Builders of small assembly and test machines need to move a part, a camera or a gripper along a straight line and stop it anywhere. They need an electric slider: a closed, ready-to-bolt axis with a driven table. It lies flat on the machine and is never used upright, so the load need not be held when the power is off. Sliders stand side by side, and load plates are often wider than the table, so they sweep over whatever lies beside it. A separate 24 V DC controller with its own stop circuit runs each slider through one plug.

With the power off, a fitter must be able to move the table without taking off a cover. The slider works indoors in dry air, near loose screws and chips. It is a middle-priced product: cost matters, but not ahead of accuracy.

| Need | Target or limit |
|---|---|
| Yearly volume | 10,000 |
| Stroke | 200 mm |
| Payload, horizontal | 14 kg |
| Moments on the table at rest | 20 N m roll, 10 N m pitch |
| Speed, acceleration | 700 mm/s, 3 m/s² |
| Repeatability, lost motion | 0.02 mm, 0.1 mm |
| Length without cables | at most 360 mm |
| Width, height | at most 90 mm, 45 mm |
| Height of everything fixed | below the load's mounting face |
| Mass | at most 1.25 kg |
| Protection, air | IP30, up to 40 °C |
| Machine plate | six M3 screws from above, 100 mm pitch, rows 34 mm apart; two 3 mm pins 180 mm apart, in line with one row |
| Load plate | four M4 screws, 24 mm along by 28 mm across; two 3 mm pins 28 mm apart across the travel |
| Earth | M4 terminal |

---

## What the table must bear and what must push it

14 kg weighs about 140 N. At 3 m/s² it needs 14 × 3 = 42 N. I add about 8 N for friction and the turning parts, an estimate, so the drive must give 50 N. The moments of 20 and 10 N m act at rest and size the guide and the table, not the motor.

The load plate sweeps over everything beside the table. The motor's height therefore matters as much as its torque.

## Drive and motor position

A two-phase stepper 28 mm square and 51 mm long holds 0.12 N m. A 35 mm motor with the same 7 mm for cover and gaps needs 42 mm of height, above a table top at 40 mm. So the small motor sets the thrust.

| Choice | Option | At the brief's limits | Result |
|---|---|---|---|
| Drive | belt on a 24-tooth, 2 mm pulley | 0.12 × 2π / 0.048 = 16 N | too weak |
| | screw, 5 mm lead | 700 mm/s needs 8,400 rpm | too fast for a stepper |
| | screw, 20 mm lead | 0.12 × 2π × 0.9 / 0.02 = 34 N | too weak |
| | **screw, 10 mm lead** | 68 N at rest, 4,200 rpm | chosen |
| Motor | in line | 300 + 15 + 51 + 7.5 = 373.5 mm | over 360 mm |
| | under the body | 28 + 40 = 68 mm high | over 45 mm |
| | **beside the body, by belt** | 320.5 mm long, 77.7 mm wide | chosen |
| Slot seal | bellows, folding to a fifth | 258 / 5 = 52 mm folded at each end, where 17 mm is free: 35 mm more each | over 360 mm |
| | **steel band through the table** | no added length | chosen |

Turning, the stepper gives about 0.8 of its holding torque: 54 N against 50 N. At low speed that may be enough, but a margin of 8% on guessed friction doesn't show it; at high speed it isn't.

## One carriage under a narrow neck

A size 12 rail with one long carriage bears 38.2 N m in roll, 36.3 N m in pitch and 5.88 kN.

- Roll: 20/38.2 + 140/5,880 = 0.55. The payload at the table's centre, 11 mm ahead of the carriage's, adds 1.5/36.3 = 0.04. That is a margin of 1.7.
- Pitch: the carriage sits 11 mm behind the table's centre, so a load 71 mm ahead acts at 82 mm. 11.5/36.3 + 0.02 = 0.34, a margin of 2.9.

The offset is needed because the 16 mm nut reaches down to 13.7 mm above the base and the carriage's top is at 16 mm. The nut has to lie beyond the carriage's end.

A one-piece table would cover the carriage's screws. I split it into a saddle, which carries the nut, and a table, squared on the saddle by a tongue. The 13 mm neck passes a 14 mm slot. In roll the far pair of M3 table screws takes 20,000 × 10.1 / (2 × (10.1² + 2.9²)) = 0.9 kN each. I estimate peaks of 110 MPa in the table and 130 MPa in the saddle, against 240 MPa for 6061-T6. Both are still to be tested.

The rail, ground to 11.98–12.00 mm, lies in a 12.03 mm groove, so the groove lines it up.

## Screw without end play

Two 719/6 angular contact bearings, matched with 30 N of preload, sit at the belt end. Such a pair stays in contact up to about 2.8 × 30 = 84 N, above the 68 N thrust. At the other end a 684 bearing can float 0.5 mm in its seat, so heat doesn't strain the screw.

With a 6.8 mm root, 0.29 m between bearings and both ends taken as hinged, the screw whips at 9.87 / 0.29² × 0.0017 × 5,150 = 1,030 rad/s. That is 9,800 rpm, 2.3 times top speed, so it needs no steady.

Both housings slide onto dowels in holes cut in the same set-up as their bearing seats. The bearings need no alignment by hand.

The belt has 64 teeth of 2 mm pitch and runs on two 24-tooth pulleys 40 mm apart. The motor slides in slots to tighten it.

## Getting a steel band over the table

The band is 0.1 mm thick and 17 mm wide and overlaps the slot by 1.5 mm on each side. Two acetal shoes lift it 4.8 mm, clear of the aluminium. Acetal holders at the table's ends press it down again with ramps of 20 mm radius. If it follows a ramp fully it bends to 193,000 × 0.1 / (2 × 20) = 480 MPa. Its life is to be tested.

## Position, home and hand movement

A 200-line code wheel on the motor's rear shaft gives 800 counts a turn, or 0.0125 mm. Belt and nut lie outside this measurement.

Rubber rings stop the table after 206 mm, 3 mm beyond each end of the stroke. The controller pushes gently against one to find home, which saves a switch.

The rear shaft has a screwdriver slot behind a 6 mm hole in the motor cover. Twenty turns move the table through its stroke. IP30 has to keep out a 2.5 mm rod, so a nitrile plug with a 6.3 mm shank fills the hole until a fitter pulls it out. With the plug in, the table can still be pushed by hand, because a ball screw of 10 mm lead also turns backwards. There is no brake, because the slider is used flat.

## Materials and processes at 10,000 a year

This volume pays for dies and moulds.

| Pieces | Material | Process and what it asks |
|---|---|---|
| Body | 6063-T6 | extruded, sawn, milled; one section throughout |
| Table, saddle | 6061-T6 | extruded, milled |
| End housing, drive housing, belt case | A380 | die cast, painted; draft, cored pockets, stock on machined seats |
| Cover plate, blanking plate, pulley flange | 5052-H32 | stamped flat |
| Pulleys, bearing stopper | 6061-T6 | turned, then milled |
| Band, band stoppers | 301 spring steel | sheared; blanked |
| Bearing spacer | stainless 304 | stamped |
| Motor cover | PC-ABS | moulded; latches in one piece |
| Shoes, holders | acetal | moulded |
| Bumpers; cable bushing and hole plug | nitrile | die cut; moulded |
| Hood | TPE | moulded over a core |
| Encoder board | FR4 | etched, components placed |

Rail, ball screw, bearings, belt, motor, code wheel, plugs and fasteners are bought.

## Cables that never move

Nothing electric rides on the table. Four motor cores and six encoder cores run between motor and cover, then through a walled duct that keeps them off the belt. Two 5 mm cables leave through a rubber bushing and end in one twelve-way plug. The earth terminal is in the end housing.

## Assembly and service

1. Join carriage, saddle, nut and screw. Slide them into the body and screw the rail down from below.
2. Fit the drive housing with its bearings, clamp them, then fit the end housing.
3. Lower the table through the slot and screw it down from above. Press in the shoes.
4. Fit screw pulley, belt case, motor with encoder, and belt.
5. Lay the cores, seat the bushing, close the cover plate and motor cover, and press in the hole plug.
6. Lay in the greased band, add blanking plate and holders, draw the band taut with 20 N and clamp it.
7. Fit plug and hood.

Once stoppers, holders and blanking plate are off, the band lifts out, which opens the slot for greasing. The belt is reached behind the cover plate, which slides back along the cables.

## Check against the brief

| Target | Verdict |
|---|---|
| Volume | met in the choice of processes |
| Cost | not costed; dies, ball screw and motor have to be priced before release |
| Stroke 200 mm | met, 206 mm between stops |
| 14 kg at 3 m/s² | to be tested; by estimate 54 N against 50 N, at low speed only |
| 700 mm/s | missed with full payload: about 15 N are left, enough for (15 − 8)/3 = 2.3 kg at 3 m/s²; to be tested. A brushless servo motor must replace the stepper and give at least 50 × 0.01 / (2π × 0.9) = 0.088 N m at 4,200 rpm on 24 V. It costs more and needs a servo controller, and whether one 28 mm square can do it has to be worked out |
| Moments | guide met, 1.7 and 2.9 times; table, saddle and the rail's screws in the body's floor to be tested |
| Repeatability, lost motion | to be tested; the nut's axial play, which the ball screw's order leaves open, must be fixed first |
| Length, width, height | met: 320.5, 77.7 and 40 mm against 360, 90 and 45 mm |
| Below the mounting face | met by 0.8 mm with the table level; tilt under full roll to be tested |
| Mass | met, 1.05 to 1.10 kg against 1.25 kg |
| IP30 | met at the screwdriver hole, where the plug's 6.3 mm shank fills 6 mm; the window in the motor cover's lower latch is 3 mm wide, but the belt case's lip behind it leaves gaps of about 1 mm; to be tested |
| 40 °C air | to be tested; encoder board estimated at 66–73 °C, sensor limit 85 °C |
| 24 V DC, plate patterns | met: motor 24 V, 1.5 A; screws 100 × 34 and 24 × 28 mm, pins 180 and 28 mm apart. The encoder also needs 5 V, 0.1 A from the controller, which the buyer has to confirm |
| Earth | M4 thread provided; paint and anodising insulate, so the terminal's face and the joints must be kept bare, which isn't in the model yet; contact then to be tested |
| Hand movement | met, by pushing the table or with a screwdriver once the plug is out |

Two more weak spots stay open. The bumpers are for homing, so the controller must brake a fast table before it cuts the power. If the supply fails, up to 14 × 0.7² / 2 = 3.4 J hit a bumper: unless the buyer's controller can still brake then, dampers must be added. And the table's wings give an estimated 0.06 mm at 20 N m, which a user will see with far-overhung loads. I must ask the buyer whether that will do; if not, the wings must be thicker.

The model below still has the stepper, so I won't release it as it stands.

design.py (build123d, millimetres) builds the pieces and their assembly, and ends with product, the parts list, where each made piece names the folder of its shop programs. Its other words: bodies: what moves as one, the first standing still; joins: how the copies of a body hold; joints: a tree, each at 0 in the pose drawn; flexible: thin and springy; stops: copies that meet at the end of a range; couples: gears, screws, belts and cables; cables: drawn only; order: each copy with the way it comes from, and how far; show: about six seconds of the product at work; stands: false if it is held, hung or bolted down; mounted: what a wall, door or bench holds; bends: pressed aside as the other moves; in_place: wound, tied or threaded where it sits; carries: the load of its use; yearly: how many are made in a year; spec: the ratings, loads, sizes and flows of such a product; drives: what moves each axis; tools: tool points with their payload; unit: two parts of one bought reducer or screw; tolerances: datums, sizes and fits that matter, by piece. Part 1 of 2:

FILE: design.py
"""Electric slider with a folded motor: frame 16, stroke 200, lead 10.

x runs from the free end of the body to the belt case, z is up from the base, and the motor lies at +y.
Round pieces are built about their own z axis.
"""
import math

from build123d import *


# ---- Threads and standard screws
PITCH = {2: 0.4, 2.5: 0.45, 3: 0.5, 4: 0.7}
CLEARANCE = {2: 2.2, 2.5: 2.7, 3: 3.4, 4: 4.5}
PAN_HEAD = {2: (4, 1.6), 2.5: (5, 2.1), 3: (5.6, 2.4)}  # ISO 7045: across, high
CAP_HEAD = {2.5: (4.5, 2), 3: (5.5, 2.5)}  # ISO 4762: across, key
BUTTON_HEAD = (5.7, 1.65, 2)  # ISO 7380 M3: across, high, key
SPRING_WASHER = (4.4, 2.1, 0.5)  # DIN 127 M2: outside, bore, thick
SUNK_HEAD, SUNK_KEY = 8.96, 2.5  # ISO 10642 M4
LEAD_IN = 0.3
DOWEL_D, DOWEL_L, DOWEL_DEPTH = 2, 6, 3.2  # ISO 2338 m6, pressed into H7
DOWEL_SLIP = DOWEL_D + 0.015  # the reamed holes that slide onto the body's dowels
LOCATOR_D, LOCATOR_DEPTH, LOCATOR_SLOT = 3, 3, 4  # 3 H9, for the user's ISO 2338 pins

# ---- Travel
TRAVEL = 206  # 200 of stroke, and the run to the bumpers
TABLE_X = 85
LEAD = 10
AXIS_Z = 21.7  # the motor's height, and the screw's
MOTOR_Y = 40

# ---- Body
BODY_L, BODY_W, BODY_H = 280, 40, 33
LEDGE_Z, CHANNEL_W = 20, 27
FLANK_Z, FLANK_DEPTH, FLANK_BEVEL = (4.2, 18), 0.4, 0.7
SEAT_W, SEAT_Z = 17.4, 32.8  # the band lies here
SLOT_W, LIP_Z = 14, 31
ROOM_W, WELL_W, FLOOR_Z = 22, 28, 4  # upper and lower inside
WELL_Z = 17.8  # from here the well narrows at 45 degrees
RELIEF, RELIEF_Z = 0.7, 14.5  # the saddle's shoulder runs here, in the well's -y wall
MOUNT_D, MOUNT_PITCH, MOUNT_ROWS = 3.5, 100, 34
MOUNT_HOLES = [(BODY_L / 2 + k * MOUNT_PITCH, side * MOUNT_ROWS / 2) for k in (-1, 0, 1) for side in (-1, 1)]
BASE_LOCATORS = [(BODY_L / 2 + x, -MOUNT_ROWS / 2) for x in (-90, 90)]  # 3 H9 slot and hole
END_SCREWS = [(-16, 5), (16, 15)]  # y, z
EARTH = (16, 5)  # M4 earth terminal
END_DOWELS = [(-17, 10), (17, 10)]
DRIVE_SCREWS = [(y, z) for y in (-16, 16) for z in (4.5, 12)]
DRIVE_DOWELS = [(-17, 17), (17, 17)]
BODY_THREAD = 6.5
BUMPER_REACH = 2.5  # the bumpers stand so far into the body

# ---- Guide: miniature rail, size 12, with a long carriage
RAIL_X, RAIL_Z, RAIL_L, RAIL_W, RAIL_H, RAIL_WAIST, RAIL_PITCH, RAIL_THREAD = 131, 3, 260, 12, 8, 10, 25, 4
RAIL_GROOVE = RAIL_W + 0.03
GROOVE_BAND = 0.01  # each of its flanks lies within so much of its place
RAIL_HOLES = [k * RAIL_PITCH for k in range(-5, 6)]  # from the middle
RAIL_SINK = 0.1  # the screws' heads lie so far inside the base
GUIDE_H, CARRIAGE_GAP, CARRIAGE_W, CARRIAGE_L, CARRIAGE_BLOCK, CARRIAGE_THREAD = 13, 3, 27, 45.4, 32.4, 3.5
CARRIAGE_HOLES = [(x, y) for x in (-10, 10) for y in (-10, 10)]
CARRIAGE_X = -11  # from the table's centre, so that the ball nut lies beyond the carriage's end

# ---- Seal band: flat when free, it arches through the table
BAND_W, BAND_T = 17, 0.1
ARCH_LIFT, ARCH_FLAT, ARCH_R, ARCH_ANGLE = 4.8, 20, 30, 22
BAND_ANGLE = 13.5  # at this slope it leaves the shoes for the holders' ramps
STOPPER_L, STOPPER_W, STOPPER_T, STOPPER_PITCH = 25, 5, 0.8, 20
STOPPER_OUT = 3.3  # from each end of the body to the stopper's screws
STOPPER_THREAD = 5
BAND_OVER = STOPPER_OUT + STOPPER_W / 2

# ---- Table
TABLE_L, TABLE_W, TABLE_Z, WING_Z = 40, 40, 40, 33.6
TABLE_HOLES = [(x, y) for x in (-12, 12) for y in (-14, 14)]
LOCATOR_Y = 14
TROUGH_W = 18.5
PLATE_L, PLATE_W, PLATE_T, PLATE_R, PLATE_Z, PLATE_GROOVE = TABLE_L - 0.3, 20.5, 0.8, 0.5, 38, (20.8, 1)
CROWN_Z = SEAT_Z + ARCH_LIFT - 0.3  # clear of the band, which rides on the shoes
NECK_W, JOINT_Z, HAUNCH = 13, 31, (9.5, 0.6)  # the haunch under each wing: to y, deep
TONGUE_W, TONGUE_H, TONGUE_PLAY, KEYWAY_H = 2.5, 1, 0.03, 1.2  # squares the table on the saddle
TABLE_SCREWS = [(x, y) for x in (-6, 6) for y in (-3.6, 3.6)]
TABLE_SINK, TABLE_SEAT_Z, TABLE_BORE = 5.8, 33.8, 3.2  # their counterbores and holes
SHOE_X, SHOE_W, SHOE_Z, SHOE_R, SHOE_PLAY = ARCH_FLAT / 2, 8, 35, 3.1, 0.1  # the shoes' pockets
PEG_X, PEG_D, PEG_L, PEG_DEPTH, PEG_PRESS = 15, 3, 2.2, 2.5, 0.08
HOLDER_SCREWS = [(-15, 36.6), (15, 36.6)]
HOLDER_THREAD = 3.8
HOLDER_L, HOLDER_SEAT = 16, 13
HOLDER_ENDS = [(0, TABLE_W, 33.5, 39.9), (HOLDER_L, 38, 33.7, 39.6)]  # x, width, underside, top
HOLDER_POCKETS = [((10.3, 18.2), 10.5), ((10.3, 12.3), 14)]  # from and to in y, depth
HOLDER_NOSE = (15.4, 38.8)  # where its middle ends: x, z
TUNNEL_W, TUNNEL_Z, TUNNEL_L = 18.1, (36.7, 36.4), 12.8
RAMP_X, RAMP_R, RAMP_W, RAMP_T, RAMP_EDGE = (11.3, 14.8), 20, 16.8, 1.5, 0.4  # the band bends under it: from its toe to its lowest line
RAMP_GAP = 0.25  # the band springs up against the ramp, and is never pinched onto its seat

# ---- Saddle: joins carriage, ball nut and table; x counts from the table's centre
SADDLE_X = (BUMPER_REACH - (BODY_L - TRAVEL) / 2, TABLE_L / 2)  # the first end meets a bumper
BLOCK_W, BLOCK_Z, SADDLE_HOLLOW = 20.8, 30.4, 9
FOOT_Z, FOOT_T, FOOT_BEVEL = RAIL_Z + GUIDE_H, 2, 0.4
SHOULDER_W, SHOULDER_H = 0.8, 1  # it lies on the carriage's datum side
BOSS_W, BOSS_Z = 16, 13.5  # under the nut
FOOT_END, FOOT_RELIEF = CARRIAGE_X + CARRIAGE_L / 2 + 0.5, 6
SADDLE_HOLES = [(CARRIAGE_X + x, y) for x, y in CARRIAGE_HOLES]
SADDLE_SINK, SADDLE_THREAD = 6.4, 6

# ---- Ball screw and its bearings
SCREW_D, NUT_D, NUT_NOSE, NUT_THREAD = 8, 16, 8, (14, 1)
BALL_D, BALL_CIRCLE, STARTS = 1.6, 8.4, 2
NUT_L = -sum(SADDLE_X)  # the nut meets the other bumper
NUT_TAP, NUT_DRILL = 9.6, 11.2  # beyond the nut's nose, the thread runs out into the relief of the saddle's foot
BUMPER_D, BUMPER_BORE, BUMPER_T = 16, 10, 3
BUMPER_SEAT = (BUMPER_D + 0.2, BUMPER_T - BUMPER_REACH)
# Two angular contact bearings, ground as a pair: clamped face to face by stopper and lock nut, they carry 30 N of preload and have no end play.
FIXED_BEARING = (6, 15, 5, 8.9)  # 719/6: bore, outside, width, inner ring
FREE_BEARING = (4, 9, 4, 5.6)  # 684
FREE_SEAT = 5
SHOULDER_X, SHOULDER_BORE = 2, 12.5  # in the drive housing
BEARING_END = SHOULDER_X + 2 * FIXED_BEARING[2]
RING_THREAD, RING_NOSE, RING_BORE, RING_SLOT = (18, 0.75), (16.8, 1.5), 12.4, (2.5, 1)
SPACER_D, SPACER_BORE, SPACER_T = 8.8, 6.1, 0.8
LOCK_NUT = (6, 0.75, 10, 3)  # ISO 4035: thread, pitch, across flats, high
SHAFT_D, SHAFT_FLAT = 5, 2  # the flat lies so far from the axis

# ---- Housings
STOCK = 0.5  # on the castings' machined faces
SET_BACK = 0.2  # both housings lie back from the body's base and side datums
HOUSING_W, HOUSING_Z, HOUSING_HOLE = BODY_W - 2 * SET_BACK, SET_BACK, 2.9
END_L, END_DRAFT = 7, 2
END_SINK = (5.3, 2.4)
DRIVE_L, DRIVE_H, DRIVE_SLOPE, DRIVE_DRAFT = 13, 39.2, 8, 1.4
NICHE_W, NICHE_L, NICHE_R = 26, 6.5, 2.1
PILOT_D, PILOT_END = 23, 16.5
DRIVE_SEAT, DRIVE_SINK = 7, 5.6  # metal under the heads of the body's screws, and their cored holes
DRIVE_CORES, DRIVE_CORE = [(-10.3, 15), (10.3, 15)], (4.6, 8)  # cored out from the front: across, deep
CASE_SCREWS = [(-14, 31), (14, 31), (-9.5, 9.6), (9.5, 9.6)]
CASE_THREAD, CASE_DOWEL, CASE_DOWEL_OUT = 6, (-15, 35), 2

# ---- Belt case; its x counts from the drive housing's back
CASE_X = BODY_L + DRIVE_L
CASE_W, CASE_H, CASE_L, CASE_R, CASE_DRAFT = 77.5, 35, 15.5, 1.2, 1.3
CASE_Y = CASE_W / 2 - HOUSING_W / 2
CASE_STEP = 2.5  # the motor cover's seat
CASE_WALL, CASE_FLOOR, MOTOR_FLOOR, CORE_DRAFT = 1.6, 3, 4.5, 3
PAD_W, PAD_X = 31.7, -1.5  # carries the motor and centres its cover
CATCH_X, CATCH_RUN, CATCH_D, CATCH_NECK = 2.3, 14, 12, 5  # dovetail grooves for the cover's latches
CATCH_ANGLE = 45  # their flank takes up the cover's play, and lets it go at a pull of about 50 N
TENSION = (-1, 0.3)  # the motor slides so far in its slots
DUCT_Y, DUCT_W, DUCT_L, DUCT_WALL = 9.5, 15.8, 9, 1.1  # walls the cores off from pulley and belt: beside the motor's axis, wide, high
LEAD_WINDOW, LEAD_NOTCH = (11.6, 15.2, 11.4), (7, 19.2, 15)  # into the duct, and through the pad: from, to, high
LID_T, LID_THREAD = 1, 6
LID_SCREWS = [(-15.6, AXIS_Z), (MOTOR_Y, AXIS_Z - 13.4), (MOTOR_Y, AXIS_Z + 13.4)]

# ---- Belt drive: round teeth of 2 mm pitch (GT2), 1 : 1
BELT_PITCH, BELT_W, TEETH = 2, 4, 24
BELT_BACK, BELT_LAND = 0.38, 0.25  # outside and inside the pitch line
BELT_TOOTH = [(0.22, 0.7), (0.48, 0.47), (0.68, 0)]
PITCH_R = TEETH * BELT_PITCH / (2 * math.pi)
TIP_R = PITCH_R - BELT_LAND
GROOVE_DEPTH, GROOVE_R, GROOVE_ANGLE = 0.76, 0.6, 20
HUB_D, HUB_L, FACE_L = 17, 4, 4.8
PULLEY_X = BODY_L + PILOT_END + 0.4
FLANGE_T, FLANGE_SEAT, FLANGE_BORE = 0.6, 10, 10.1
STAKE = (9, 11, 0.3)  # the staked lip: inside, outside, thick

# ---- Motor (NEMA 11) and encoder
MOTOR_X = CASE_X + PAD_X
MOTOR_W, MOTOR_L, MOTOR_CAPS, MOTOR_CORNER, MOTOR_PILOT, MOTOR_THREAD = 28, 51, (6, 8), 2.5, (22, 2), 4.5
MOTOR_HOLES = [(a, b) for a in (-11.5, 11.5) for b in (-11.5, 11.5)]
SHAFT_OUT, SHAFT_FLATS = (15, 7.5), (12, 6.5)  # front and back
WASHER_D, WASHER_T = 6, 0.5  # ISO 7089 M2.5
WHEEL_D, WHEEL_T, WHEEL_HUB, WHEEL_GAP = 25, 0.3, (10, 3), 1.1
TRACK_R = 10.8  # 200 lines at the sensor's 75 an inch
SENSOR_TURN = 45  # lamp and detector lie on one radius, along the wheel's bars, with the lamp toward the shaft
SENSOR_AT = (-TRACK_R * math.cos(math.radians(SENSOR_TURN)), -TRACK_R * math.sin(math.radians(SENSOR_TURN)))
BOARD_W, BOARD_T, BOARD_R, BOARD_BORE = 27, 1.6, 1.5, 6  # narrower than the motor, which takes a knock on the cover
BOARD_HOLES = [(10.8, -10.8), (-10.8, 10.8)]
POST_D, POST_L = 4, 5  # they leave 2 between sensor and wheel
BOARD_X = MOTOR_X - MOTOR_L - POST_L - BOARD_T
SENSOR = (5.1, 4, 1.6)
SOCKET, SOCKET_AT = (4.25, 8, 2.9), (9.2, 3.5)  # JST SH, six ways: deep, wide, high; the middle of its mouth
PLUG_OUT = 2

# ---- Motor cover
COVER_L, COVER_W, COVER_R, COVER_WALL, COVER_DRAFT, COVER_HOLE = 66.5, 35, 2.4, 1.5, 0.55, 6
HOLE_PLUG_HEAD, HOLE_PLUG_SHANK = (9, 1), (COVER_HOLE + 0.3, COVER_WALL + 0.8)  # across, long; the shank is squeezed in the hole and swells behind it
SLIT_W, SLIT_L, SLIT_PITCH = 1, 9.5, 14.6
COVER_LINES, LINE_W, LINE_DEPTH = (-5.8, 5.8), 1.5, 0.4
COVER_Y = CASE_Y + CASE_W / 2 - COVER_W / 2
RIB_W, RIB_H, RIB_PITCH = 1, 1, 5  # two along each latch
BARB_L, NOTCH_L, NOTCH_W = 2.1, 2.4, 7.4  # a notch behind the barbs takes the belt case's lip
CATCH_Z = COVER_W / 2 - COVER_WALL - RIB_H - (CATCH_X - CASE_STEP + BARB_L) + 0.03  # the barbs bear on the grooves' flanks
STEADY_X, STEADY_W, STEADY_PITCH = (40, 47), 0.8, 18  # ribs that steady the cover on the motor's rear cap, and their ramps
STEADY_GAP = (0.45, 0.15)  # beside the motor, which slides to tension the belt, and over and under it

# ---- Cables, bushing and hood
CABLE_D, CABLE_PITCH = 5, 9
BUSHING_AT = (MOTOR_Y + 12.3, AXIS_Z)
SLEEVE_D, SLEEVE_L = 7, 4  # a sleeve for each cable, through a closed hole of the cover plate
BUSHING_FLANGE, BUSHING_T, BUSHING_CLEAR = (-4.3, 3.6, 21), 2.2, 9.4  # from, to, high; squeezed between duct and plate; radius clear of the pulley
BUSHING_BORE = 0.9 * CABLE_D  # it grips the jackets and is bonded to them
HOOD_AT, HOOD_TURN = (252, -71.3, 0), 8
HOOD_W, HOOD_H, HOOD_WALL, HOOD_R, HOOD_DRAFT = 18.5, 20, 1.1, 2.4, 0.6
HOOD_X = (31, 51, 65)  # ends of the box, the taper and the neck
NECK = (12.4, 7.4)
PLUG_BACK, PLUG_L, PLUG_PITCH, PLUG_WAYS, PLUG_GRIP = 30, 14, 3, (3, 4), 0.6


# ---------------------------------------------------------------- helpers
def across(x):
    """The plane square to the travel at x; a sketch on it counts in y and z."""
    return Plane.YZ.offset(x)


def facing(x, y, z, way=1):
    """The place at (x, y, z) whose z axis points along +x, or along -x."""
    return Location(Plane((x, y, z), x_dir=(0, way, 0), z_dir=(way, 0, 0)))


def outline(corners):
    """A face through corners (u, v), or (u, v, radius) where one is rounded."""
    with BuildSketch(mode=Mode.PRIVATE) as shape:
        with BuildLine():
            Polyline(*[corner[:2] for corner in corners], close=True)
        make_face()
        for corner in corners:
            if len(corner) == 3:
                fillet(shape.vertices().sort_by_distance((*corner[:2], 0))[0], corner[2])
    face = shape.face()
    return face if face.normal_at().Z > 0 else -face


def both_sides(half, left=None):
    """The corners of an outline, from those of its right half, and of its left one if that differs."""
    return half + [(-u, *rest) for u, *rest in reversed(left or half)]


def turned(corners):
    """The solid that corners (r, z) sweep about the z axis."""
    with BuildPart(mode=Mode.PRIVATE) as solid:
        with BuildSketch(Plane.XZ):
            add(outline(corners))
        revolve(axis=Axis.Z)
    return solid.part


def drafted(corners, x, length, draft, end_radius=0):
    """The outline at x, drawn along the travel by length and narrowing by the draft."""
    with BuildPart(mode=Mode.PRIVATE) as solid:
        with BuildSketch(across(x)):
            add(outline(corners))
        extrude(amount=length, taper=draft)
        if end_radius:
            fillet(solid.faces().sort_by(Axis.X)[0 if length < 0 else -1].edges(), end_radius)
    return solid.part


def oblong(y0, y1, z0, z1, radius=0):
    return [(y, z, radius) if radius else (y, z) for y, z in ((y0, z0), (y1, z0), (y1, z1), (y0, z1))]


def pin(d, length, draft, end_radius=0):
    """A round boss or core pin, d across at z = 0, narrowing toward z = length."""
    tip = (d / 2 - abs(length) * math.tan(math.radians(draft)), length)
    return turned([(0, 0), (d / 2, 0), (*tip, end_radius) if end_radius else tip, (0, length)])


def drilled_depth(d, thread):
    return thread + 2 * PITCH[d]


def tapped(d, thread):
    """A blind tapped hole that goes down from z = 0, with its lead-in and the drilled end."""
    core, deep = (d - PITCH[d]) / 2, drilled_depth(d, thread)
    return turned([(0, 0), (d / 2 + 0.2, 0), (d / 2, -0.2), (d / 2, -thread), (core, -thread), (core, -deep), (0, -deep)])


def bored(d, depth, lead_in=LEAD_IN):
    """A plain hole that goes down from z = 0, with its lead-in."""
    mouth = [(d / 2 + lead_in, 0), (d / 2, -lead_in)] if lead_in else [(d / 2, 0)]
    return turned([(0, 0), *mouth, (d / 2, -depth), (0, -depth)])


def ring(outside, bore, length, edge=0):
    with BuildPart(mode=Mode.PRIVATE) as solid:
        with BuildSketch():
            Circle(outside / 2)
            Circle(bore / 2, mode=Mode.SUBTRACT)
        extrude(amount=length)
        if edge:
            chamfer(solid.edges().filter_by(GeomType.CIRCLE), edge)
    return solid.part


def cut(tool, *places):
    """Takes the tool out of the piece that is being built, once at each place."""
    with Locations(*places or [Location()]):
        add(tool, mode=Mode.SUBTRACT)


# ---------------------------------------------------------------- body
def body_section():
    side, wall, well, (low, high) = BODY_W / 2, CHANNEL_W / 2, WELL_W / 2, FLANK_Z
    shell = [(side, 0, 0.5), (side, low), (side - FLANK_DEPTH, low + FLANK_BEVEL), (side - FLANK_DEPTH, high - FLANK_BEVEL), (side, high),
             (side, LEDGE_Z, 0.8), (wall, LEDGE_Z, 0.5), (wall, BODY_H, 1.5), (SEAT_W / 2 + 0.2, BODY_H), (SEAT_W / 2, SEAT_Z),
             (SLOT_W / 2, SEAT_Z, 0.4), (SLOT_W / 2, LIP_Z, 0.4), (ROOM_W / 2, LIP_Z, 0.5), (ROOM_W / 2, WELL_Z + well - ROOM_W / 2, 2)]
    plain = [(well, WELL_Z, 1), (well, FLOOR_Z, 1.5)]
    relieved = [(well + RELIEF, WELL_Z - RELIEF, 0.5), (well + RELIEF, RELIEF_Z, 0.5), (well, RELIEF_Z - RELIEF, 0.5), plain[-1]]
    return outline(both_sides(shell + plain, shell + relieved))


def make_body():
    with BuildPart() as body:
        with BuildSketch(across(0)):
            add(body_section())
        extrude(amount=BODY_L)
        with Locations((BODY_L / 2, 0, RAIL_Z)):  # the rail's seat
            Box(BODY_L, RAIL_GROOVE, FLOOR_Z, align=(Align.CENTER, Align.CENTER, Align.MIN), mode=Mode.SUBTRACT)
        cut(bored(MOUNT_D, LEDGE_Z, 0), *[(x, y, LEDGE_Z) for x, y in MOUNT_HOLES])
        cut(bored(CLEARANCE[RAIL_THREAD], RAIL_Z, (SUNK_HEAD - CLEARANCE[RAIL_THREAD]) / 2 + RAIL_SINK),
            *[Location((RAIL_X + x, 0, 0), (180, 0, 0)) for x in RAIL_HOLES])
        cut(bored(LOCATOR_D, LOCATOR_DEPTH, 0.2), Location((*BASE_LOCATORS[1], 0), (180, 0, 0)))
        with BuildSketch():
            with Locations(BASE_LOCATORS[0]):
                SlotOverall(LOCATOR_SLOT, LOCATOR_D)
        extrude(amount=LOCATOR_DEPTH, mode=Mode.SUBTRACT)
        cut(tapped(2.5, BODY_THREAD), *[facing(0, y, z, -1) for y, z in END_SCREWS], *[facing(BODY_L, y, z) for y, z in DRIVE_SCREWS])
        cut(bored(DOWEL_D, DOWEL_DEPTH), *[facing(0, y, z, -1) for y, z in END_DOWELS], *[facing(BODY_L, y, z) for y, z in DRIVE_DOWELS])
    return body.part


# ---------------------------------------------------------------- end housing; x = 0 is the face on the body
def end_housing_casting():
    side, wall = HOUSING_W / 2, CHANNEL_W / 2
    with BuildPart() as casting:
        add(drafted(both_sides([(side, HOUSING_Z, 1.2), (side, LEDGE_Z, 1.2), (wall, LEDGE_Z, 0.8), (wall, SEAT_Z + 0.6, 1.5)]), STOCK, -END_L - STOCK, END_DRAFT, 0.7))
        with BuildPart(mode=Mode.SUBTRACT) as pocket:  # cored out round the bearing's boss
            add(drafted(oblong(-11.5, 11.5, 2.5, 22, 1.5), STOCK, -FREE_SEAT - STOCK, 4))
            cut(pin(BUMPER_D + 2.6, FREE_SEAT + STOCK, 4), facing(-FREE_SEAT, 0, AXIS_Z))
            fillet(pocket.faces().sort_by(Axis.X)[0].edges(), 0.6)
        cut(pin(FREE_BEARING[1] - 0.6, -FREE_SEAT - STOCK + 0.3, 4), facing(STOCK, 0, AXIS_Z))
        cut(pin(END_SINK[0] + 0.3, -END_SINK[1], 5), *[facing(-END_L, y, z, -1) for y, z in END_SCREWS])
    return casting.part


def make_end_housing():
    with BuildPart() as housing:
        add(end_housing_casting())
        split(bisect_by=across(0), keep=Keep.BOTTOM)
        split(bisect_by=Plane.XY.offset(SEAT_Z), keep=Keep.BOTTOM)
        cut(bored(*BUMPER_SEAT, 0), facing(0, 0, AXIS_Z))
        cut(bored(FREE_BEARING[1], FREE_SEAT - BUMPER_SEAT[1]), facing(-BUMPER_SEAT[1], 0, AXIS_Z))
        cut(bored(HOUSING_HOLE, END_L, 0), *[facing(0, y, z) for y, z in END_SCREWS])
        cut(bored(4, END_L, 0.2), facing(0, *EARTH))
        cut(bored(DOWEL_SLIP, DOWEL_DEPTH), *[facing(0, y, z) for y, z in END_DOWELS])
        cut(tapped(2, STOPPER_THREAD), *[(-STOPPER_OUT, side * STOPPER_PITCH / 2, SEAT_Z) for side in (-1, 1)])
    return housing.part


# ---------------------------------------------------------------- drive housing; x = 0 is the face on the body
RING_TAP = PILOT_END - BEARING_END - RING_NOSE[1] + 1.6 * RING_THREAD[1]
RING_DRILL = RING_TAP + 1.6 * RING_THREAD[1]


def drive_housing_casting():
    back, side = DRIVE_L + STOCK, HOUSING_W / 2
    rise = (DRIVE_H - BODY_H) / DRIVE_SLOPE
    with BuildPart() as casting:
        add(drafted(oblong(-side, side, HOUSING_Z, DRIVE_H), back, -back - STOCK, DRIVE_DRAFT))
        split(bisect_by=Plane((0, 0, BODY_H), z_dir=(-rise, 0, 1)), keep=Keep.BOTTOM)
        fillet([edge for edge in casting.edges() if edge.bounding_box().size.X > 1], 1)
        cut(drafted(oblong(-NICHE_W / 2 + STOCK, NICHE_W / 2 - STOCK, SEAT_Z + 0.3, DRIVE_H + 3, 0.8), -STOCK, NICHE_L, 4, 0.6))
        for pocket, depth in ((oblong(12.4, 17.8, 19.4, 27.6, 1.6), 10), (oblong(-17.8, -12.4, 19.4, 27.6, 1.6), 10),
                              (oblong(-6.3, 6.3, 5, 9.6, 1.6), 10), (oblong(-11, 11, 33.9, 37.4, 1.4), 4.5)):  # cored out
            cut(drafted(pocket, back, -depth - STOCK, CORE_DRAFT, 0.8))
        with Locations(facing(back, 0, AXIS_Z)):
            add(pin(PILOT_D + 1, PILOT_END - DRIVE_L, CORE_DRAFT))
        cut(pin(RING_THREAD[0] - 1.4, -RING_DRILL, CORE_DRAFT), facing(PILOT_END + STOCK, 0, AXIS_Z))
        cut(pin(FIXED_BEARING[1] - 0.4, SHOULDER_X - PILOT_END, 2), facing(PILOT_END + STOCK, 0, AXIS_Z))
        cut(pin(SHOULDER_BORE - 0.5, -SHOULDER_X - 2 * STOCK, CORE_DRAFT), facing(SHOULDER_X + STOCK, 0, AXIS_Z))
        cut(pin(DRIVE_SINK, DRIVE_SEAT - back, 3.7), *[facing(back, y, z) for y, z in DRIVE_SCREWS])
        cut(pin(*DRIVE_CORE, 4, 0.8), *[facing(-STOCK, y, z) for y, z in DRIVE_CORES])
    return casting.part


def make_drive_housing():
    with BuildPart() as housing:
        add(drive_housing_casting())
        split(bisect_by=across(0), keep=Keep.TOP)
        split(bisect_by=across(DRIVE_L), keep=Keep.BOTTOM)
        with Locations(facing(DRIVE_L, 0, AXIS_Z)):  # pilot of the belt case
            r, high = PILOT_D / 2 - 0.02, PILOT_END - DRIVE_L
            add(turned([(0, 0), (r, 0), (r, high - LEAD_IN), (r - LEAD_IN, high), (0, high)]))
        for d, depth in ((RING_THREAD[0], RING_TAP), (RING_THREAD[0] - RING_THREAD[1], RING_DRILL)):
            cut(bored(d, depth), facing(PILOT_END, 0, AXIS_Z))
        cut(bored(FIXED_BEARING[1], PILOT_END - RING_DRILL - SHOULDER_X), facing(PILOT_END - RING_DRILL, 0, AXIS_Z))
        cut(bored(SHOULDER_BORE, SHOULDER_X, 0), facing(SHOULDER_X, 0, AXIS_Z))
        cut(bored(*BUMPER_SEAT, 0), facing(0, 0, AXIS_Z, -1))
        cut(bored(HOUSING_HOLE, DRIVE_SEAT, 0), *[facing(0, y, z, -1) for y, z in DRIVE_SCREWS])
        cut(bored(DOWEL_SLIP, DRIVE_L), *[facing(0, y, z, -1) for y, z in DRIVE_DOWELS])
        cut(bored(DOWEL_D, DOWEL_L - CASE_DOWEL_OUT + 0.2), facing(DRIVE_L, *CASE_DOWEL))
        cut(tapped(2.5, CASE_THREAD), *[facing(DRIVE_L, y, z) for y, z in CASE_SCREWS])
        with BuildSketch(Plane.XY.offset(SEAT_Z)):  # niche of the band stopper
            RectangleRounded(2 * NICHE_L, NICHE_W, NICHE_R)
        extrude(amount=DRIVE_H - SEAT_Z, mode=Mode.SUBTRACT)
        cut(tapped(2, STOPPER_THREAD), *[(STOPPER_OUT, side * STOPPER_PITCH / 2, SEAT_Z) for side in (-1, 1)])
        cut(bored(LOCATOR_D, LOCATOR_DEPTH, 0), Location((DRIVE_L / 2, 0, HOUSING_Z), (180, 0, 0)))
    return housing.part


# ---------------------------------------------------------------- belt case; x = 0 is the face on the drive housing
def duct_wall():
    """A U on the floor, which the case's end wall closes."""
    near, half, lean = MOTOR_Y + DUCT_Y, DUCT_W / 2, DUCT_L * math.tan(math.radians(CORE_DRAFT))
    inset = lean + DUCT_WALL
    with BuildPart(mode=Mode.PRIVATE) as wall:
        add(drafted(oblong(near, CASE_W, AXIS_Z - half, AXIS_Z + half, 2.5), MOTOR_FLOOR, DUCT_L, CORE_DRAFT))
        cut(drafted(oblong(near + inset, 2 * CASE_W, AXIS_Z - half + inset, AXIS_Z + half - inset, 1.2), MOTOR_FLOOR + DUCT_L, -DUCT_L, CORE_DRAFT))
    return wall.part


def belt_case_room():
    """What the die's core forms: the inside, round the duct and the bosses of the cover plate's screws."""
    rim, y, z = CASE_L + STOCK, CASE_W / 2 - CASE_WALL, CASE_H / 2 - CASE_WALL
    with BuildPart(mode=Mode.PRIVATE) as room:
        add(drafted(oblong(CASE_Y - y, CASE_Y + y, AXIS_Z - z, AXIS_Z + z, 1.8), rim, MOTOR_FLOOR - rim, CORE_DRAFT, 0.8))
        add(drafted(oblong(CASE_Y - y, BODY_W / 2 - CASE_WALL, AXIS_Z - z, AXIS_Z + z, 1.8), rim, CASE_FLOOR - rim, CORE_DRAFT, 0.8))
        cut(pin(6.9, rim - CASE_FLOOR, CORE_DRAFT), *[facing(CASE_FLOOR, *at) for at in LID_SCREWS])
        cut(duct_wall())
        with Locations(facing(CASE_FLOOR, 0, AXIS_Z)):
            add(pin(PILOT_D - 0.6, -CASE_FLOOR - STOCK, 4))
        with Locations(facing(MOTOR_FLOOR, MOTOR_Y + sum(TENSION) / 2, AXIS_Z)):
            add(pin(HUB_D + 2.2, PAD_X - MOTOR_FLOOR - STOCK, CORE_DRAFT))
    return room.part


def belt_case_casting():
    rim, y, z, pad = CASE_L + STOCK, CASE_W / 2, CASE_H / 2, PAD_W / 2
    with BuildPart() as casting:
        add(drafted(oblong(CASE_Y - y, CASE_Y + y, AXIS_Z - z, AXIS_Z + z, CASE_R), rim, -rim - STOCK, CASE_DRAFT))
        cut(drafted(oblong(BODY_W / 2, 2 * CASE_W, -CASE_H, 2 * CASE_H), -STOCK, CASE_STEP + STOCK, 4))
        add(drafted(oblong(COVER_Y - pad, COVER_Y + pad, AXIS_Z - pad, AXIS_Z + pad, 1.5), CASE_STEP, PAD_X - STOCK - CASE_STEP, 2.3))
        cut(belt_case_room())
    return casting.part


def make_belt_case():
    slide, middle = TENSION[1] - TENSION[0], MOTOR_Y + sum(TENSION) / 2
    with BuildPart() as case:
        add(belt_case_casting())
        split(bisect_by=across(CASE_L), keep=Keep.BOTTOM)
        split(bisect_by=across(PAD_X), keep=Keep.TOP)
        with Locations((0, 0, AXIS_Z)):  # faced where it lies on the drive housing
            Box(2, BODY_W + 2, CASE_H, align=(Align.MAX, Align.CENTER, Align.CENTER), mode=Mode.SUBTRACT)
        cut(bored(PILOT_D, CASE_FLOOR), facing(0, 0, AXIS_Z, -1))
        cut(bored(DOWEL_D, CASE_DOWEL_OUT + 0.2), facing(0, *CASE_DOWEL, -1))  # the step keeps the dowel away from the belt
        cut(bored(DOWEL_D - 0.2, CASE_FLOOR, 0), facing(0, *CASE_DOWEL, -1))
        cut(bored(CLEARANCE[2.5], CASE_FLOOR, 0), *[facing(0, y, z, -1) for y, z in CASE_SCREWS])
        with BuildSketch(across(PAD_X)):  # the motor's NEMA 11 pilot slides here
            with Locations((middle, AXIS_Z)):
                SlotCenterToCenter(slide, MOTOR_PILOT[0] + 0.1)
        extrude(amount=MOTOR_PILOT[1] + 0.3, mode=Mode.SUBTRACT)
        with BuildSketch(across(PAD_X)):
            with Locations(*[(middle + a, AXIS_Z + b) for a, b in MOTOR_HOLES]):
                SlotCenterToCenter(slide, CLEARANCE[2.5])
        extrude(amount=MOTOR_FLOOR - PAD_X, mode=Mode.SUBTRACT)
        for (near, far, high), depth in ((LEAD_NOTCH, CASE_STEP), (LEAD_WINDOW, MOTOR_FLOOR + 1)):  # way of the motor's and the encoder's cores
            with BuildSketch(across(PAD_X)):
                add(outline(oblong(MOTOR_Y + near, MOTOR_Y + far, AXIS_Z - high / 2, AXIS_Z + high / 2, 1.6)))
            extrude(amount=depth - PAD_X, mode=Mode.SUBTRACT)
        with BuildSketch(across(CATCH_X)):
            with Locations(*[(COVER_Y, AXIS_Z + side * (CATCH_Z + CATCH_D / 2)) for side in (-1, 1)]):
                SlotCenterToCenter(CATCH_RUN, CATCH_D)
        extrude(amount=(CATCH_NECK - CATCH_D) / 2 * math.tan(math.radians(CATCH_ANGLE)), taper=90 - CATCH_ANGLE, mode=Mode.SUBTRACT)
        cut(tapped(3, LID_THREAD), *[facing(CASE_L, y, z) for y, z in LID_SCREWS])
    return case.part


def make_cover_plate():
    """Flat in x and y, which are the product's y and z."""
    with BuildPart() as plate:
        with BuildSketch():
            with Locations((CASE_Y, AXIS_Z)):
                RectangleRounded(CASE_W, CASE_H, CASE_R)
            with Locations(*LID_SCREWS):
                Circle(CLEARANCE[3] / 2, mode=Mode.SUBTRACT)
            with Locations(BUSHING_AT):
                with GridLocations(0, CABLE_PITCH, 1, 2):
                    Circle(SLEEVE_D / 2, mode=Mode.SUBTRACT)
        extrude(amount=LID_T)
    return plate.part


# ---------------------------------------------------------------- motor cover; the origin is the middle of its mouth
def motor_cover_room():
    inner = COVER_W / 2 - COVER_WALL
    return drafted(oblong(-inner, inner, -inner, inner, 1.3), 0, COVER_WALL - COVER_L, COVER_DRAFT, 0.5)


def latch_notch(reach=1):
    """One slide of the mould: it passes through a window in the lower latch and notches the ribs of the upper one."""
    inner = COVER_W / 2 - COVER_WALL
    with BuildPart(mode=Mode.PRIVATE) as blade:
        with BuildSketch(Plane.XY.offset(inner + 0.1)):
            with Locations((-BARB_L - NOTCH_L / 2, 0)):
                Rectangle(NOTCH_L, NOTCH_W)
        extrude(amount=-inner - COVER_W / 2 - reach, taper=-COVER_DRAFT)
    return blade.part


def steady_rib(reach):
    """A rib under the cover's top, from its ramp to the closed end; at the motor's rear face it lies at z = reach."""
    slope, (start, full), end = math.tan(math.radians(COVER_DRAFT)), STEADY_X, COVER_L - COVER_WALL + 0.1
    rear = CASE_STEP - PAD_X + MOTOR_L
    wall = COVER_W / 2 - COVER_WALL - start * slope + 0.1
    with BuildPart(mode=Mode.PRIVATE) as rib:
        for x, z in ((start, wall), (full, reach + (rear - full) * slope), (end, reach + (rear - end) * slope)):
            half = STEADY_W / 2 + (x - start) * slope
            with BuildSketch(across(-x)):
                add(outline(oblong(-half, half, z, wall + 0.2)))
        loft(ruled=True)
    return rib.part


def make_motor_cover():
    half, lean = COVER_W / 2, COVER_L * math.tan(math.radians(COVER_DRAFT))
    inner = half - COVER_WALL
    with BuildPart() as cover:
        add(drafted(oblong(-half, half, -half, half, COVER_R), 0, -COVER_L, COVER_DRAFT, 1.4))
        cut(motor_cover_room())
        for side in (-1, 1):
            for z in COVER_LINES:  # lines along the flanks
                for x, y, w in ((0, half, LINE_W / 2), (-COVER_L, half - lean, LINE_W / 2 + 0.25)):
                    with BuildSketch(across(x)):
                        add(outline([(side * (y + d), z + b * (w + d)) for d, b in ((0.1, -1), (0.1, 1), (-LINE_DEPTH, 1), (-LINE_DEPTH, -1))]))
                loft(ruled=True, mode=Mode.SUBTRACT)
            for y in (-SLIT_PITCH / 2, SLIT_PITCH / 2):  # slits that free a latch
                z = sorted((side * (inner - 1), side * (half + 1)))
                cut(drafted(oblong(y - SLIT_W / 2 - 0.1, y + SLIT_W / 2 + 0.1, *z), 0, -SLIT_L, COVER_DRAFT))
            for y in (-RIB_PITCH / 2, RIB_PITCH / 2):  # ribs, which end in the barbs
                z = sorted((side * (inner - RIB_H), side * (inner + 0.1)))
                add(drafted(oblong(y - RIB_W / 2, y + RIB_W / 2, *z), 0, 0.1 + COVER_WALL - COVER_L, -COVER_DRAFT))
            with BuildSketch(Plane.XZ):  # the barbs' ramp
                add(outline([(x, side * (inner + z)) for x, z in ((0, 0.1), (0, -2 * RIB_H), (0.4 - BARB_L, -2 * RIB_H), (0.4 - BARB_L, -RIB_H))]))
            extrude(amount=NOTCH_W / 2, both=True, mode=Mode.SUBTRACT)
        cut(latch_notch())
        beside, over = STEADY_GAP
        for turn, gap in ((0, over), (180, over), (90, beside + COVER_Y - MOTOR_Y), (270, beside + MOTOR_Y - COVER_Y)):
            with Locations(*[Rotation(turn, 0, 0) * Location((0, side * STEADY_PITCH / 2, 0)) for side in (-1, 1)]):
                add(steady_rib(MOTOR_W / 2 + gap))
        cut(pin(COVER_HOLE + 0.1, -COVER_WALL, 2), facing(COVER_WALL - COVER_L, 0, 0))  # a screwdriver turns the motor through here
    return cover.part


def make_hole_plug():
    """z = 0 bears on the motor cover's closed end; the shank lies above."""
    (head, thick), (shank_d, length) = HOLE_PLUG_HEAD, HOLE_PLUG_SHANK
    r = shank_d / 2
    return turned([(0, -thick), (head / 2, -thick, 0.5), (head / 2, 0), (r, 0), (r, length - LEAD_IN), (r - LEAD_IN, length), (0, length)])


# ---------------------------------------------------------------- table; x = 0 is its centre, z counts from the base
def arch(z, angle=ARCH_ANGLE):
    """The band's way down from its crest at height z: (x, z) where the first arc starts and ends, and where the second does."""
    a = math.radians(angle)
    run, drop = ARCH_R * math.sin(a), ARCH_R * (1 - math.cos(a))
    slope = (ARCH_LIFT - 2 * drop) / math.tan(a)
    x = ARCH_FLAT / 2
    return [(x, z), (x + run, z - drop), (x + run + slope, z - ARCH_LIFT + drop), (x + 2 * run + slope, z - ARCH_LIFT)]


def over_crown(z):
    """The face above the band's arc, at the table's +x end, for a crest at height z."""
    start, end = arch(z)[:2]
    with BuildSketch(mode=Mode.PRIVATE) as above:
        with BuildLine():
            TangentArc(start, end, tangent=(1, 0))
            Polyline(end, (end[0], TABLE_Z), (start[0], TABLE_Z), start)
        make_face()
    return above.sketch


def table_section(stock=0):
    """The extrusion, with stock on its top and under its neck."""
    side, trough, groove = TABLE_W / 2, TROUGH_W / 2, PLATE_GROOVE[0] / 2
    top, lip = TABLE_Z + stock, PLATE_Z + PLATE_GROOVE[1]
    return outline(both_sides([
        (NECK_W / 2, JOINT_Z - TONGUE_H - stock), (NECK_W / 2, WING_Z - HAUNCH[1], 0.8), (HAUNCH[0], WING_Z),
        (side - 0.8, WING_Z), (side, WING_Z + 0.8), (side, TABLE_Z - 0.4), (side - 0.4 - stock, top),
        (trough, top), (trough, lip), (groove, lip), (groove, PLATE_Z), (trough, PLATE_Z), (trough, CROWN_Z)]))


def make_table():
    end, tongue, low = TABLE_L / 2, (TONGUE_W - TONGUE_PLAY) / 2, JOINT_Z - TONGUE_H
    with BuildPart() as table:
        with BuildSketch(across(-end)):
            add(table_section())
        extrude(amount=TABLE_L)
        with BuildSketch(across(-end)):  # its seat on the saddle, on both sides of the tongue
            add(outline([(tongue - LEAD_IN, low), (NECK_W, low), (NECK_W, JOINT_Z), (tongue, JOINT_Z), (tongue, low + LEAD_IN)]))
            mirror(about=Plane.YZ)
        extrude(amount=TABLE_L, mode=Mode.SUBTRACT)
        with BuildSketch(Plane.XZ):  # the crown, under the band's arch
            add(over_crown(CROWN_Z))
            mirror(about=Plane.YZ)
        extrude(amount=TROUGH_W / 2, both=True, mode=Mode.SUBTRACT)
        with BuildSketch(Plane.XY.offset(SHOE_Z)):  # pockets of the shoes
            with GridLocations(TABLE_L, 0, 2, 1):
                RectangleRounded(TABLE_L - 2 * SHOE_X, SHOE_W, SHOE_R)
        extrude(amount=TABLE_Z - SHOE_Z, mode=Mode.SUBTRACT)
        cut(bored(PEG_D, PEG_DEPTH, 0.2), *[(way * PEG_X, 0, SHOE_Z) for way in (-1, 1)])
        cut(bored(TABLE_SINK, TABLE_Z - TABLE_SEAT_Z, 0), *[(x, y, TABLE_Z) for x, y in TABLE_SCREWS])
        cut(bored(TABLE_BORE, TABLE_SEAT_Z - JOINT_Z, 0), *[(x, y, TABLE_SEAT_Z) for x, y in TABLE_SCREWS])
        cut(bored(4, TABLE_Z - WING_Z), *[(x, y, TABLE_Z) for x, y in TABLE_HOLES])
        cut(bored(LOCATOR_D, LOCATOR_DEPTH, 0.2), (0, LOCATOR_Y, TABLE_Z))
        with BuildSketch(Plane.XY.offset(TABLE_Z)):
            with Locations((0, -LOCATOR_Y)):
                SlotOverall(LOCATOR_SLOT, LOCATOR_D, rotation=90)
        extrude(amount=-LOCATOR_DEPTH, mode=Mode.SUBTRACT)
        cut(tapped(2, HOLDER_THREAD), *[facing(way * end, y, z, way) for way in (-1, 1) for y, z in HOLDER_SCREWS])
    return table.part


def saddle_section(stock=0):
    """The extrusion, with stock on its top; the foot's -y edge is wider by the shoulder."""
    def half(edge, bevel):
        low, top = FOOT_Z - SHOULDER_H, FOOT_Z + FOOT_T
        return [(BOSS_W / 2, BOSS_Z), (BOSS_W / 2 + low - BOSS_Z, low), (edge, low), (edge, top - bevel), (edge - bevel, top),
                (BLOCK_W / 2, top, 0.4), (BLOCK_W / 2, BLOCK_Z, 1), (NECK_W / 2, BLOCK_Z), (NECK_W / 2, JOINT_Z + stock)]

    solid = outline(both_sides(half(CARRIAGE_W / 2, FOOT_BEVEL), half(CARRIAGE_W / 2 + SHOULDER_W, FOOT_BEVEL + SHOULDER_W)))
    return Face(solid.outer_wire(), [Wire.make_circle(SADDLE_HOLLOW / 2, Plane((0, AXIS_Z, 0)))])


def make_saddle():
    start, end = SADDLE_X
    with BuildPart() as saddle:
        with BuildSketch(across(start)):
            add(saddle_section())
        extrude(amount=end - start)
        with BuildSketch(Plane.XY.offset(FOOT_Z)):  # its seat on the carriage, along the shoulder
            add(outline(oblong(start, FOOT_END, -CARRIAGE_W / 2, CARRIAGE_W)))
            add(outline(oblong(FOOT_END - FOOT_RELIEF, FOOT_END, -CARRIAGE_W, CARRIAGE_W)))
        extrude(amount=BOSS_Z - FOOT_Z, mode=Mode.SUBTRACT)
        with BuildSketch(across(start)):  # groove for the table's tongue
            with Locations((0, JOINT_Z)):
                Rectangle(TONGUE_W, 2 * KEYWAY_H)
        extrude(amount=end - start, mode=Mode.SUBTRACT)
        cut(bored(SADDLE_SINK, JOINT_Z - FOOT_Z - FOOT_T, 0), *[(x, y, JOINT_Z) for x, y in SADDLE_HOLES])
        cut(bored(CLEARANCE[3], FOOT_T, 0), *[(x, y, FOOT_Z + FOOT_T) for x, y in SADDLE_HOLES])
        cut(tapped(3, SADDLE_THREAD), *[(x, y, JOINT_Z) for x, y in TABLE_SCREWS])
        cut(bored(NUT_THREAD[0], NUT_TAP), facing(end, 0, AXIS_Z))
        cut(bored(NUT_THREAD[0] - NUT_THREAD[1], NUT_DRILL), facing(end, 0, AXIS_Z))
    return saddle.part


def make_band_shoe():
    """It lifts the band at the table's +x end."""
    start, end, half, peg = SHOE_X + SHOE_PLAY, TABLE_L / 2 - SHOE_PLAY, SHOE_W / 2 - SHOE_PLAY, (PEG_D + PEG_PRESS) / 2
    with BuildPart() as shoe:
        with BuildSketch(Plane.XY.offset(SHOE_Z)):
            add(outline([(start, -half, SHOE_R), (end, -half, 0.5), (end, half, 0.5), (start, half, SHOE_R)]))
        extrude(amount=PLATE_Z - SHOE_Z)
        with BuildSketch(Plane.XZ):
            add(over_crown(SEAT_Z + ARCH_LIFT))
        extrude(amount=SHOE_W, both=True, mode=Mode.SUBTRACT)
        with Locations((PEG_X, 0, SHOE_Z)):
            add(turned([(0, 0), (peg, 0), (peg, LEAD_IN - PEG_L), (peg - LEAD_IN, -PEG_L), (0, -PEG_L)]))
    return shoe.part


def make_blanking_plate():
    with BuildPart() as plate:
        with BuildSketch():
            RectangleRounded(PLATE_L, PLATE_W, PLATE_R)
        extrude(amount=PLATE_T)
    return plate.part


def holder_room():
    """What the mould's core forms: the band's tunnel, the pockets and the screw holes."""
    lean = RAMP_X[1] * math.tan(math.radians(1))
    with BuildPart(mode=Mode.PRIVATE) as room:
        for x, y, z in ((0, TUNNEL_W / 2, TUNNEL_Z[0]), (TUNNEL_L, TUNNEL_W / 2 - lean, TUNNEL_Z[1])):
            with BuildSketch(across(x)):
                add(outline(oblong(-y, y, SEAT_Z - 3 + x / 20, z)))
        loft(ruled=True)
        for y, z in HOLDER_SCREWS:
            for edges, depth in HOLDER_POCKETS:
                add(drafted(oblong(*sorted(math.copysign(v, y) for v in edges), z - 1.8, z + 1.8, 0.8), 0, depth, 1, 0.4))
            with Locations(facing(0, y, z)):
                add(pin(CLEARANCE[2] + 0.3, HOLDER_SEAT, 0.6))
    return room.part


def make_band_holder():
    """x = 0 is the face on the table."""
    (nose_x, nose_z), (toe, heel), sole, trough = HOLDER_NOSE, RAMP_X, SEAT_Z + BAND_T + RAMP_GAP, TROUGH_W / 2
    with BuildPart() as holder:
        for x, width, low, high in HOLDER_ENDS:
            with BuildSketch(across(x)):
                add(outline(oblong(-width / 2, width / 2, low, high)))
        loft(ruled=True)
        fillet(holder.faces().sort_by(Axis.X)[-1].edges().group_by(SortBy.LENGTH)[0], 1.6)
        fillet([edge for edge in holder.edges() if edge.center().X > 1 and edge.bounding_box().size.Z < 1], 0.5)
        with BuildSketch(Plane.XZ):  # the middle slopes down between the two lugs
            add(outline([(1, HOLDER_ENDS[0][3]), (nose_x, nose_z, 1), (nose_x, SEAT_Z), (HOLDER_L + 1, SEAT_Z), (HOLDER_L + 1, TABLE_Z + 1), (1, TABLE_Z + 1)]))
        extrude(amount=trough, both=True, mode=Mode.SUBTRACT)
        add(drafted(oblong(0.1 - trough, trough - 0.1, TUNNEL_Z[0], PLATE_Z - 0.1), 0, -1.5, 4))  # a tongue locates it in the table
        cut(holder_room())
        with BuildSketch(Plane.XZ) as ramp:  # it lays the band down, over its whole width
            with Locations((heel, sole + RAMP_R)):
                Circle(RAMP_R)
            add(outline(oblong(toe, heel + RAMP_EDGE, SEAT_Z, sole + RAMP_T)), mode=Mode.INTERSECT)
            fillet(ramp.vertices(), RAMP_EDGE)
        extrude(amount=RAMP_W / 2, both=True)
        cut(pin(PAN_HEAD[2][0] + 0.35, HOLDER_SEAT - HOLDER_L, 1), *[facing(HOLDER_L, y, z) for y, z in HOLDER_SCREWS])
    return holder.part


# ---------------------------------------------------------------- band
def make_seal_band():
    """x = 0 is the table's centre, z = 0 the band's seat."""
    lean = (math.cos(math.radians(BAND_ANGLE)), -math.sin(math.radians(BAND_ANGLE)))
    crest = arch(ARCH_LIFT + BAND_T / 2, BAND_ANGLE)
    with BuildPart() as band:
        with BuildSketch(Plane.XZ):
            with BuildLine() as middle:
                Line((-crest[0][0], crest[0][1]), crest[0])
                for way, end in ((1, BODY_L + BAND_OVER - TABLE_X), (-1, TABLE_X + BAND_OVER)):
                    a, b, c, d = [(way * x, z) for x, z in crest]
                    TangentArc(a, b, tangent=(way, 0))
                    Line(b, c)
                    TangentArc(c, d, tangent=(way * lean[0], lean[1]))
                    Line(d, (way * end, d[1]))
            trace(middle.wire(), line_width=BAND_T)
        extrude(amount=BAND_W / 2, both=True)
    return band.part


def make_band_stopper():
    with BuildPart() as stopper:
        with BuildSketch():
            RectangleRounded(STOPPER_W, STOPPER_L, NICHE_R)
            with GridLocations(0, STOPPER_PITCH, 1, 2):
                Circle(CLEARANCE[2] / 2, mode=Mode.SUBTRACT)
        extrude(amount=STOPPER_T)
    return stopper.part


# ---------------------------------------------------------------- small pieces of the screw
def make_bumper():
    return ring(BUMPER_D, BUMPER_BORE, BUMPER_T)


def make_bearing_spacer():
    return ring(SPACER_D, SPACER_BORE, SPACER_T)

def make_bearing_stopper():
    """z = 0 bears on the outer ring."""
    (nose_d, nose_l), r, length = RING_NOSE, RING_THREAD[0] / 2, PILOT_END - BEARING_END
    with BuildPart() as stopper:
        add(turned([(RING_BORE / 2, 0), (nose_d / 2, 0), (nose_d / 2, nose_l), (r, nose_l + r - nose_d / 2), (r, length - 0.5), (r - 0.5, length), (RING_BORE / 2, length)]))
        with Locations((0, 0, length)):  # slot for the key
            Box(3 * r, RING_SLOT[0], 2 * RING_SLOT[1], mode=Mode.SUBTRACT)
    return stopper.part


# ---------------------------------------------------------------- pulleys; z = 0 is the hub's end
GROOVE_PHASE = 180 / TEETH


def groove_points():
    """A groove that lies on +x: its mouth, the start and the end of its round root, and its mouth again."""
    a, centre = math.radians(GROOVE_ANGLE), TIP_R - GROOVE_DEPTH + GROOVE_R
    x, y = centre - GROOVE_R * math.sin(a), GROOVE_R * math.cos(a)
    out = (TIP_R + 1, y + (TIP_R + 1 - x) * math.tan(a))
    return [out, (x, y), (x, -y), (out[0], -out[1])]


def pulley(tip):
    """Hub and teeth; tip gives the corners (r, z) from the teeth's end face to the bore."""
    bore, points = SHAFT_D / 2 + 0.01, groove_points()
    with BuildSketch(mode=Mode.PRIVATE) as groove:
        with BuildLine():
            Polyline(points[2], points[3], points[0], points[1])
            ThreePointArc(points[1], (TIP_R - GROOVE_DEPTH, 0), points[2])
        make_face()
    with BuildPart() as wheel:
        add(turned([(bore, LEAD_IN), (bore + LEAD_IN, 0), (HUB_D / 2 - 0.2, 0), (HUB_D / 2, 0.2), (HUB_D / 2, HUB_L), (TIP_R, HUB_L),
                    (TIP_R, HUB_L + FACE_L), *tip, (bore, tip[-1][1])]))
        with BuildSketch(Plane.XY.offset(HUB_L)):
            with PolarLocations(0, TEETH, GROOVE_PHASE):
                add(groove.sketch)
        extrude(amount=FACE_L, mode=Mode.SUBTRACT)
        cut(bored(2.5, HUB_D / 2, 0), Location((0, HUB_D / 2, HUB_L / 2), (-90, 0, 0)))  # set screw
    return wheel.part


def make_screw_pulley():
    return pulley([(SHAFT_D, HUB_L + FACE_L)])


def make_motor_pulley(staked=True):
    """With a seat for the flange, and a lip that is staked over it; before staking the lip stands upright."""
    (inside, outside, thick), seat, face = STAKE, FLANGE_SEAT / 2, HUB_L + FACE_L
    top = face + FLANGE_T
    high = thick * (outside**2 - inside**2) / (FLANGE_SEAT**2 - inside**2)
    lip = [(seat, top), (outside / 2, top), (outside / 2, top + thick), (inside / 2, top + thick)] if staked else [(seat, top + high), (inside / 2, top + high)]
    return pulley([(seat, face), *lip, (inside / 2, top)])


def make_pulley_flange():
    return ring(HUB_D, FLANGE_BORE, FLANGE_T)


# ---------------------------------------------------------------- encoder board; its top faces the motor
def make_encoder_board():
    with BuildPart() as board:
        with BuildSketch():
            RectangleRounded(BOARD_W, BOARD_W, BOARD_R)
            Circle(BOARD_BORE / 2, mode=Mode.SUBTRACT)
            with Locations(*BOARD_HOLES):
                Circle(CLEARANCE[2] / 2, mode=Mode.SUBTRACT)
        extrude(amount=BOARD_T)
    return board.part


# ---------------------------------------------------------------- cable bushing and hood
def make_cable_bushing():
    """z = 0 is the cover plate's inner face."""
    near, far, high = BUSHING_FLANGE
    with BuildPart() as bushing:
        with BuildSketch():
            add(outline(oblong(near, far, -high / 2, high / 2, 1)))
            with Locations((MOTOR_Y - BUSHING_AT[0], 0)):
                Circle(BUSHING_CLEAR, mode=Mode.SUBTRACT)
        extrude(amount=-BUSHING_T)
        with GridLocations(0, CABLE_PITCH, 1, 2):
            add(turned([(0, 0), (SLEEVE_D / 2, 0), (SLEEVE_D / 2, LID_T), (SLEEVE_D / 2 - LEAD_IN, LID_T + SLEEVE_L), (0, LID_T + SLEEVE_L)]))
            Hole(BUSHING_BORE / 2)
    return bushing.part


def hood_skin(wall=0):
    """The hood's outside, or its inside at the given wall; x = 0 is the mouth."""
    lean = 2 * math.tan(math.radians(HOOD_DRAFT))
    sections = [(0, HOOD_W, HOOD_H, HOOD_R), (HOOD_X[0], HOOD_W - lean * HOOD_X[0], HOOD_H - lean * HOOD_X[0], HOOD_R),
                (HOOD_X[1], *[size + lean * (HOOD_X[2] - HOOD_X[1]) for size in NECK], 3.6), (HOOD_X[2], *NECK, 3.6)]
    with BuildPart(mode=Mode.PRIVATE) as skin:
        for x, width, height, radius in sections:
            with BuildSketch(across(x)):
                with Locations((0, HOOD_H / 2)):
                    RectangleRounded(width - 2 * wall, height - 2 * wall, radius - wall)
        loft(ruled=True)
    return skin.part


def make_hood():
    with BuildPart() as hood:
        add(hood_skin())
        cut(hood_skin(HOOD_WALL))
    return hood.part


# ---------------------------------------------------------------- bought: guide and ball screw
def rail_section(play=0):
    w, waist, h = RAIL_W / 2 + play, RAIL_WAIST / 2 + play, RAIL_H
    return outline(both_sides([(w, -play), (w, 0.45 * h), (waist, 0.58 * h), (waist, 0.68 * h), (w, 0.8 * h), (w, 0.95 * h + play), (w - 0.05 * h, h + play)]))


def make_guide_rail():
    with BuildPart() as rail:
        with BuildSketch(across(0)):
            add(rail_section())
        extrude(amount=RAIL_L / 2, both=True)
        with Locations(*[(x, 0, 0) for x in RAIL_HOLES]):
            Hole(RAIL_THREAD / 2)
    return rail.part


def make_guide_carriage():
    high, base = GUIDE_H - CARRIAGE_GAP, (Align.CENTER, Align.CENTER, Align.MIN)
    with BuildPart() as carriage:
        with Locations((0, 0, CARRIAGE_GAP)):
            Box(CARRIAGE_BLOCK, CARRIAGE_W, high, align=base)
            chamfer(carriage.edges().filter_by(Axis.X).group_by(Axis.Z)[-1], 0.2)
            Box(CARRIAGE_L, CARRIAGE_W - 0.8, high - 0.5, align=base)  # ball return caps
        with BuildSketch(across(0)):
            add(rail_section(0.1))
        extrude(amount=CARRIAGE_L, both=True, mode=Mode.SUBTRACT)
        cut(bored(3, CARRIAGE_THREAD, 0), *[(x, y, GUIDE_H) for x, y in CARRIAGE_HOLES])
    return carriage.part


SCREW_X = BODY_L + SHOULDER_X  # the shoulder on the fixed bearings is the screw's origin
SCREW_THREAD = (1.5 - SCREW_X, -4)
LOCK_THREAD = (2 * FIXED_BEARING[2] + 0.5, PULLEY_X - SCREW_X)


def ball_track():
    """One turn of the groove that the balls run in."""
    path = Helix(LEAD, LEAD, BALL_CIRCLE / 2, mode=Mode.PRIVATE)
    with BuildPart(mode=Mode.PRIVATE) as track:
        with BuildSketch(Plane(path @ 0, z_dir=path % 0)):
            Circle(BALL_D / 2)
        sweep(path=path, is_frenet=True)
    return track.part
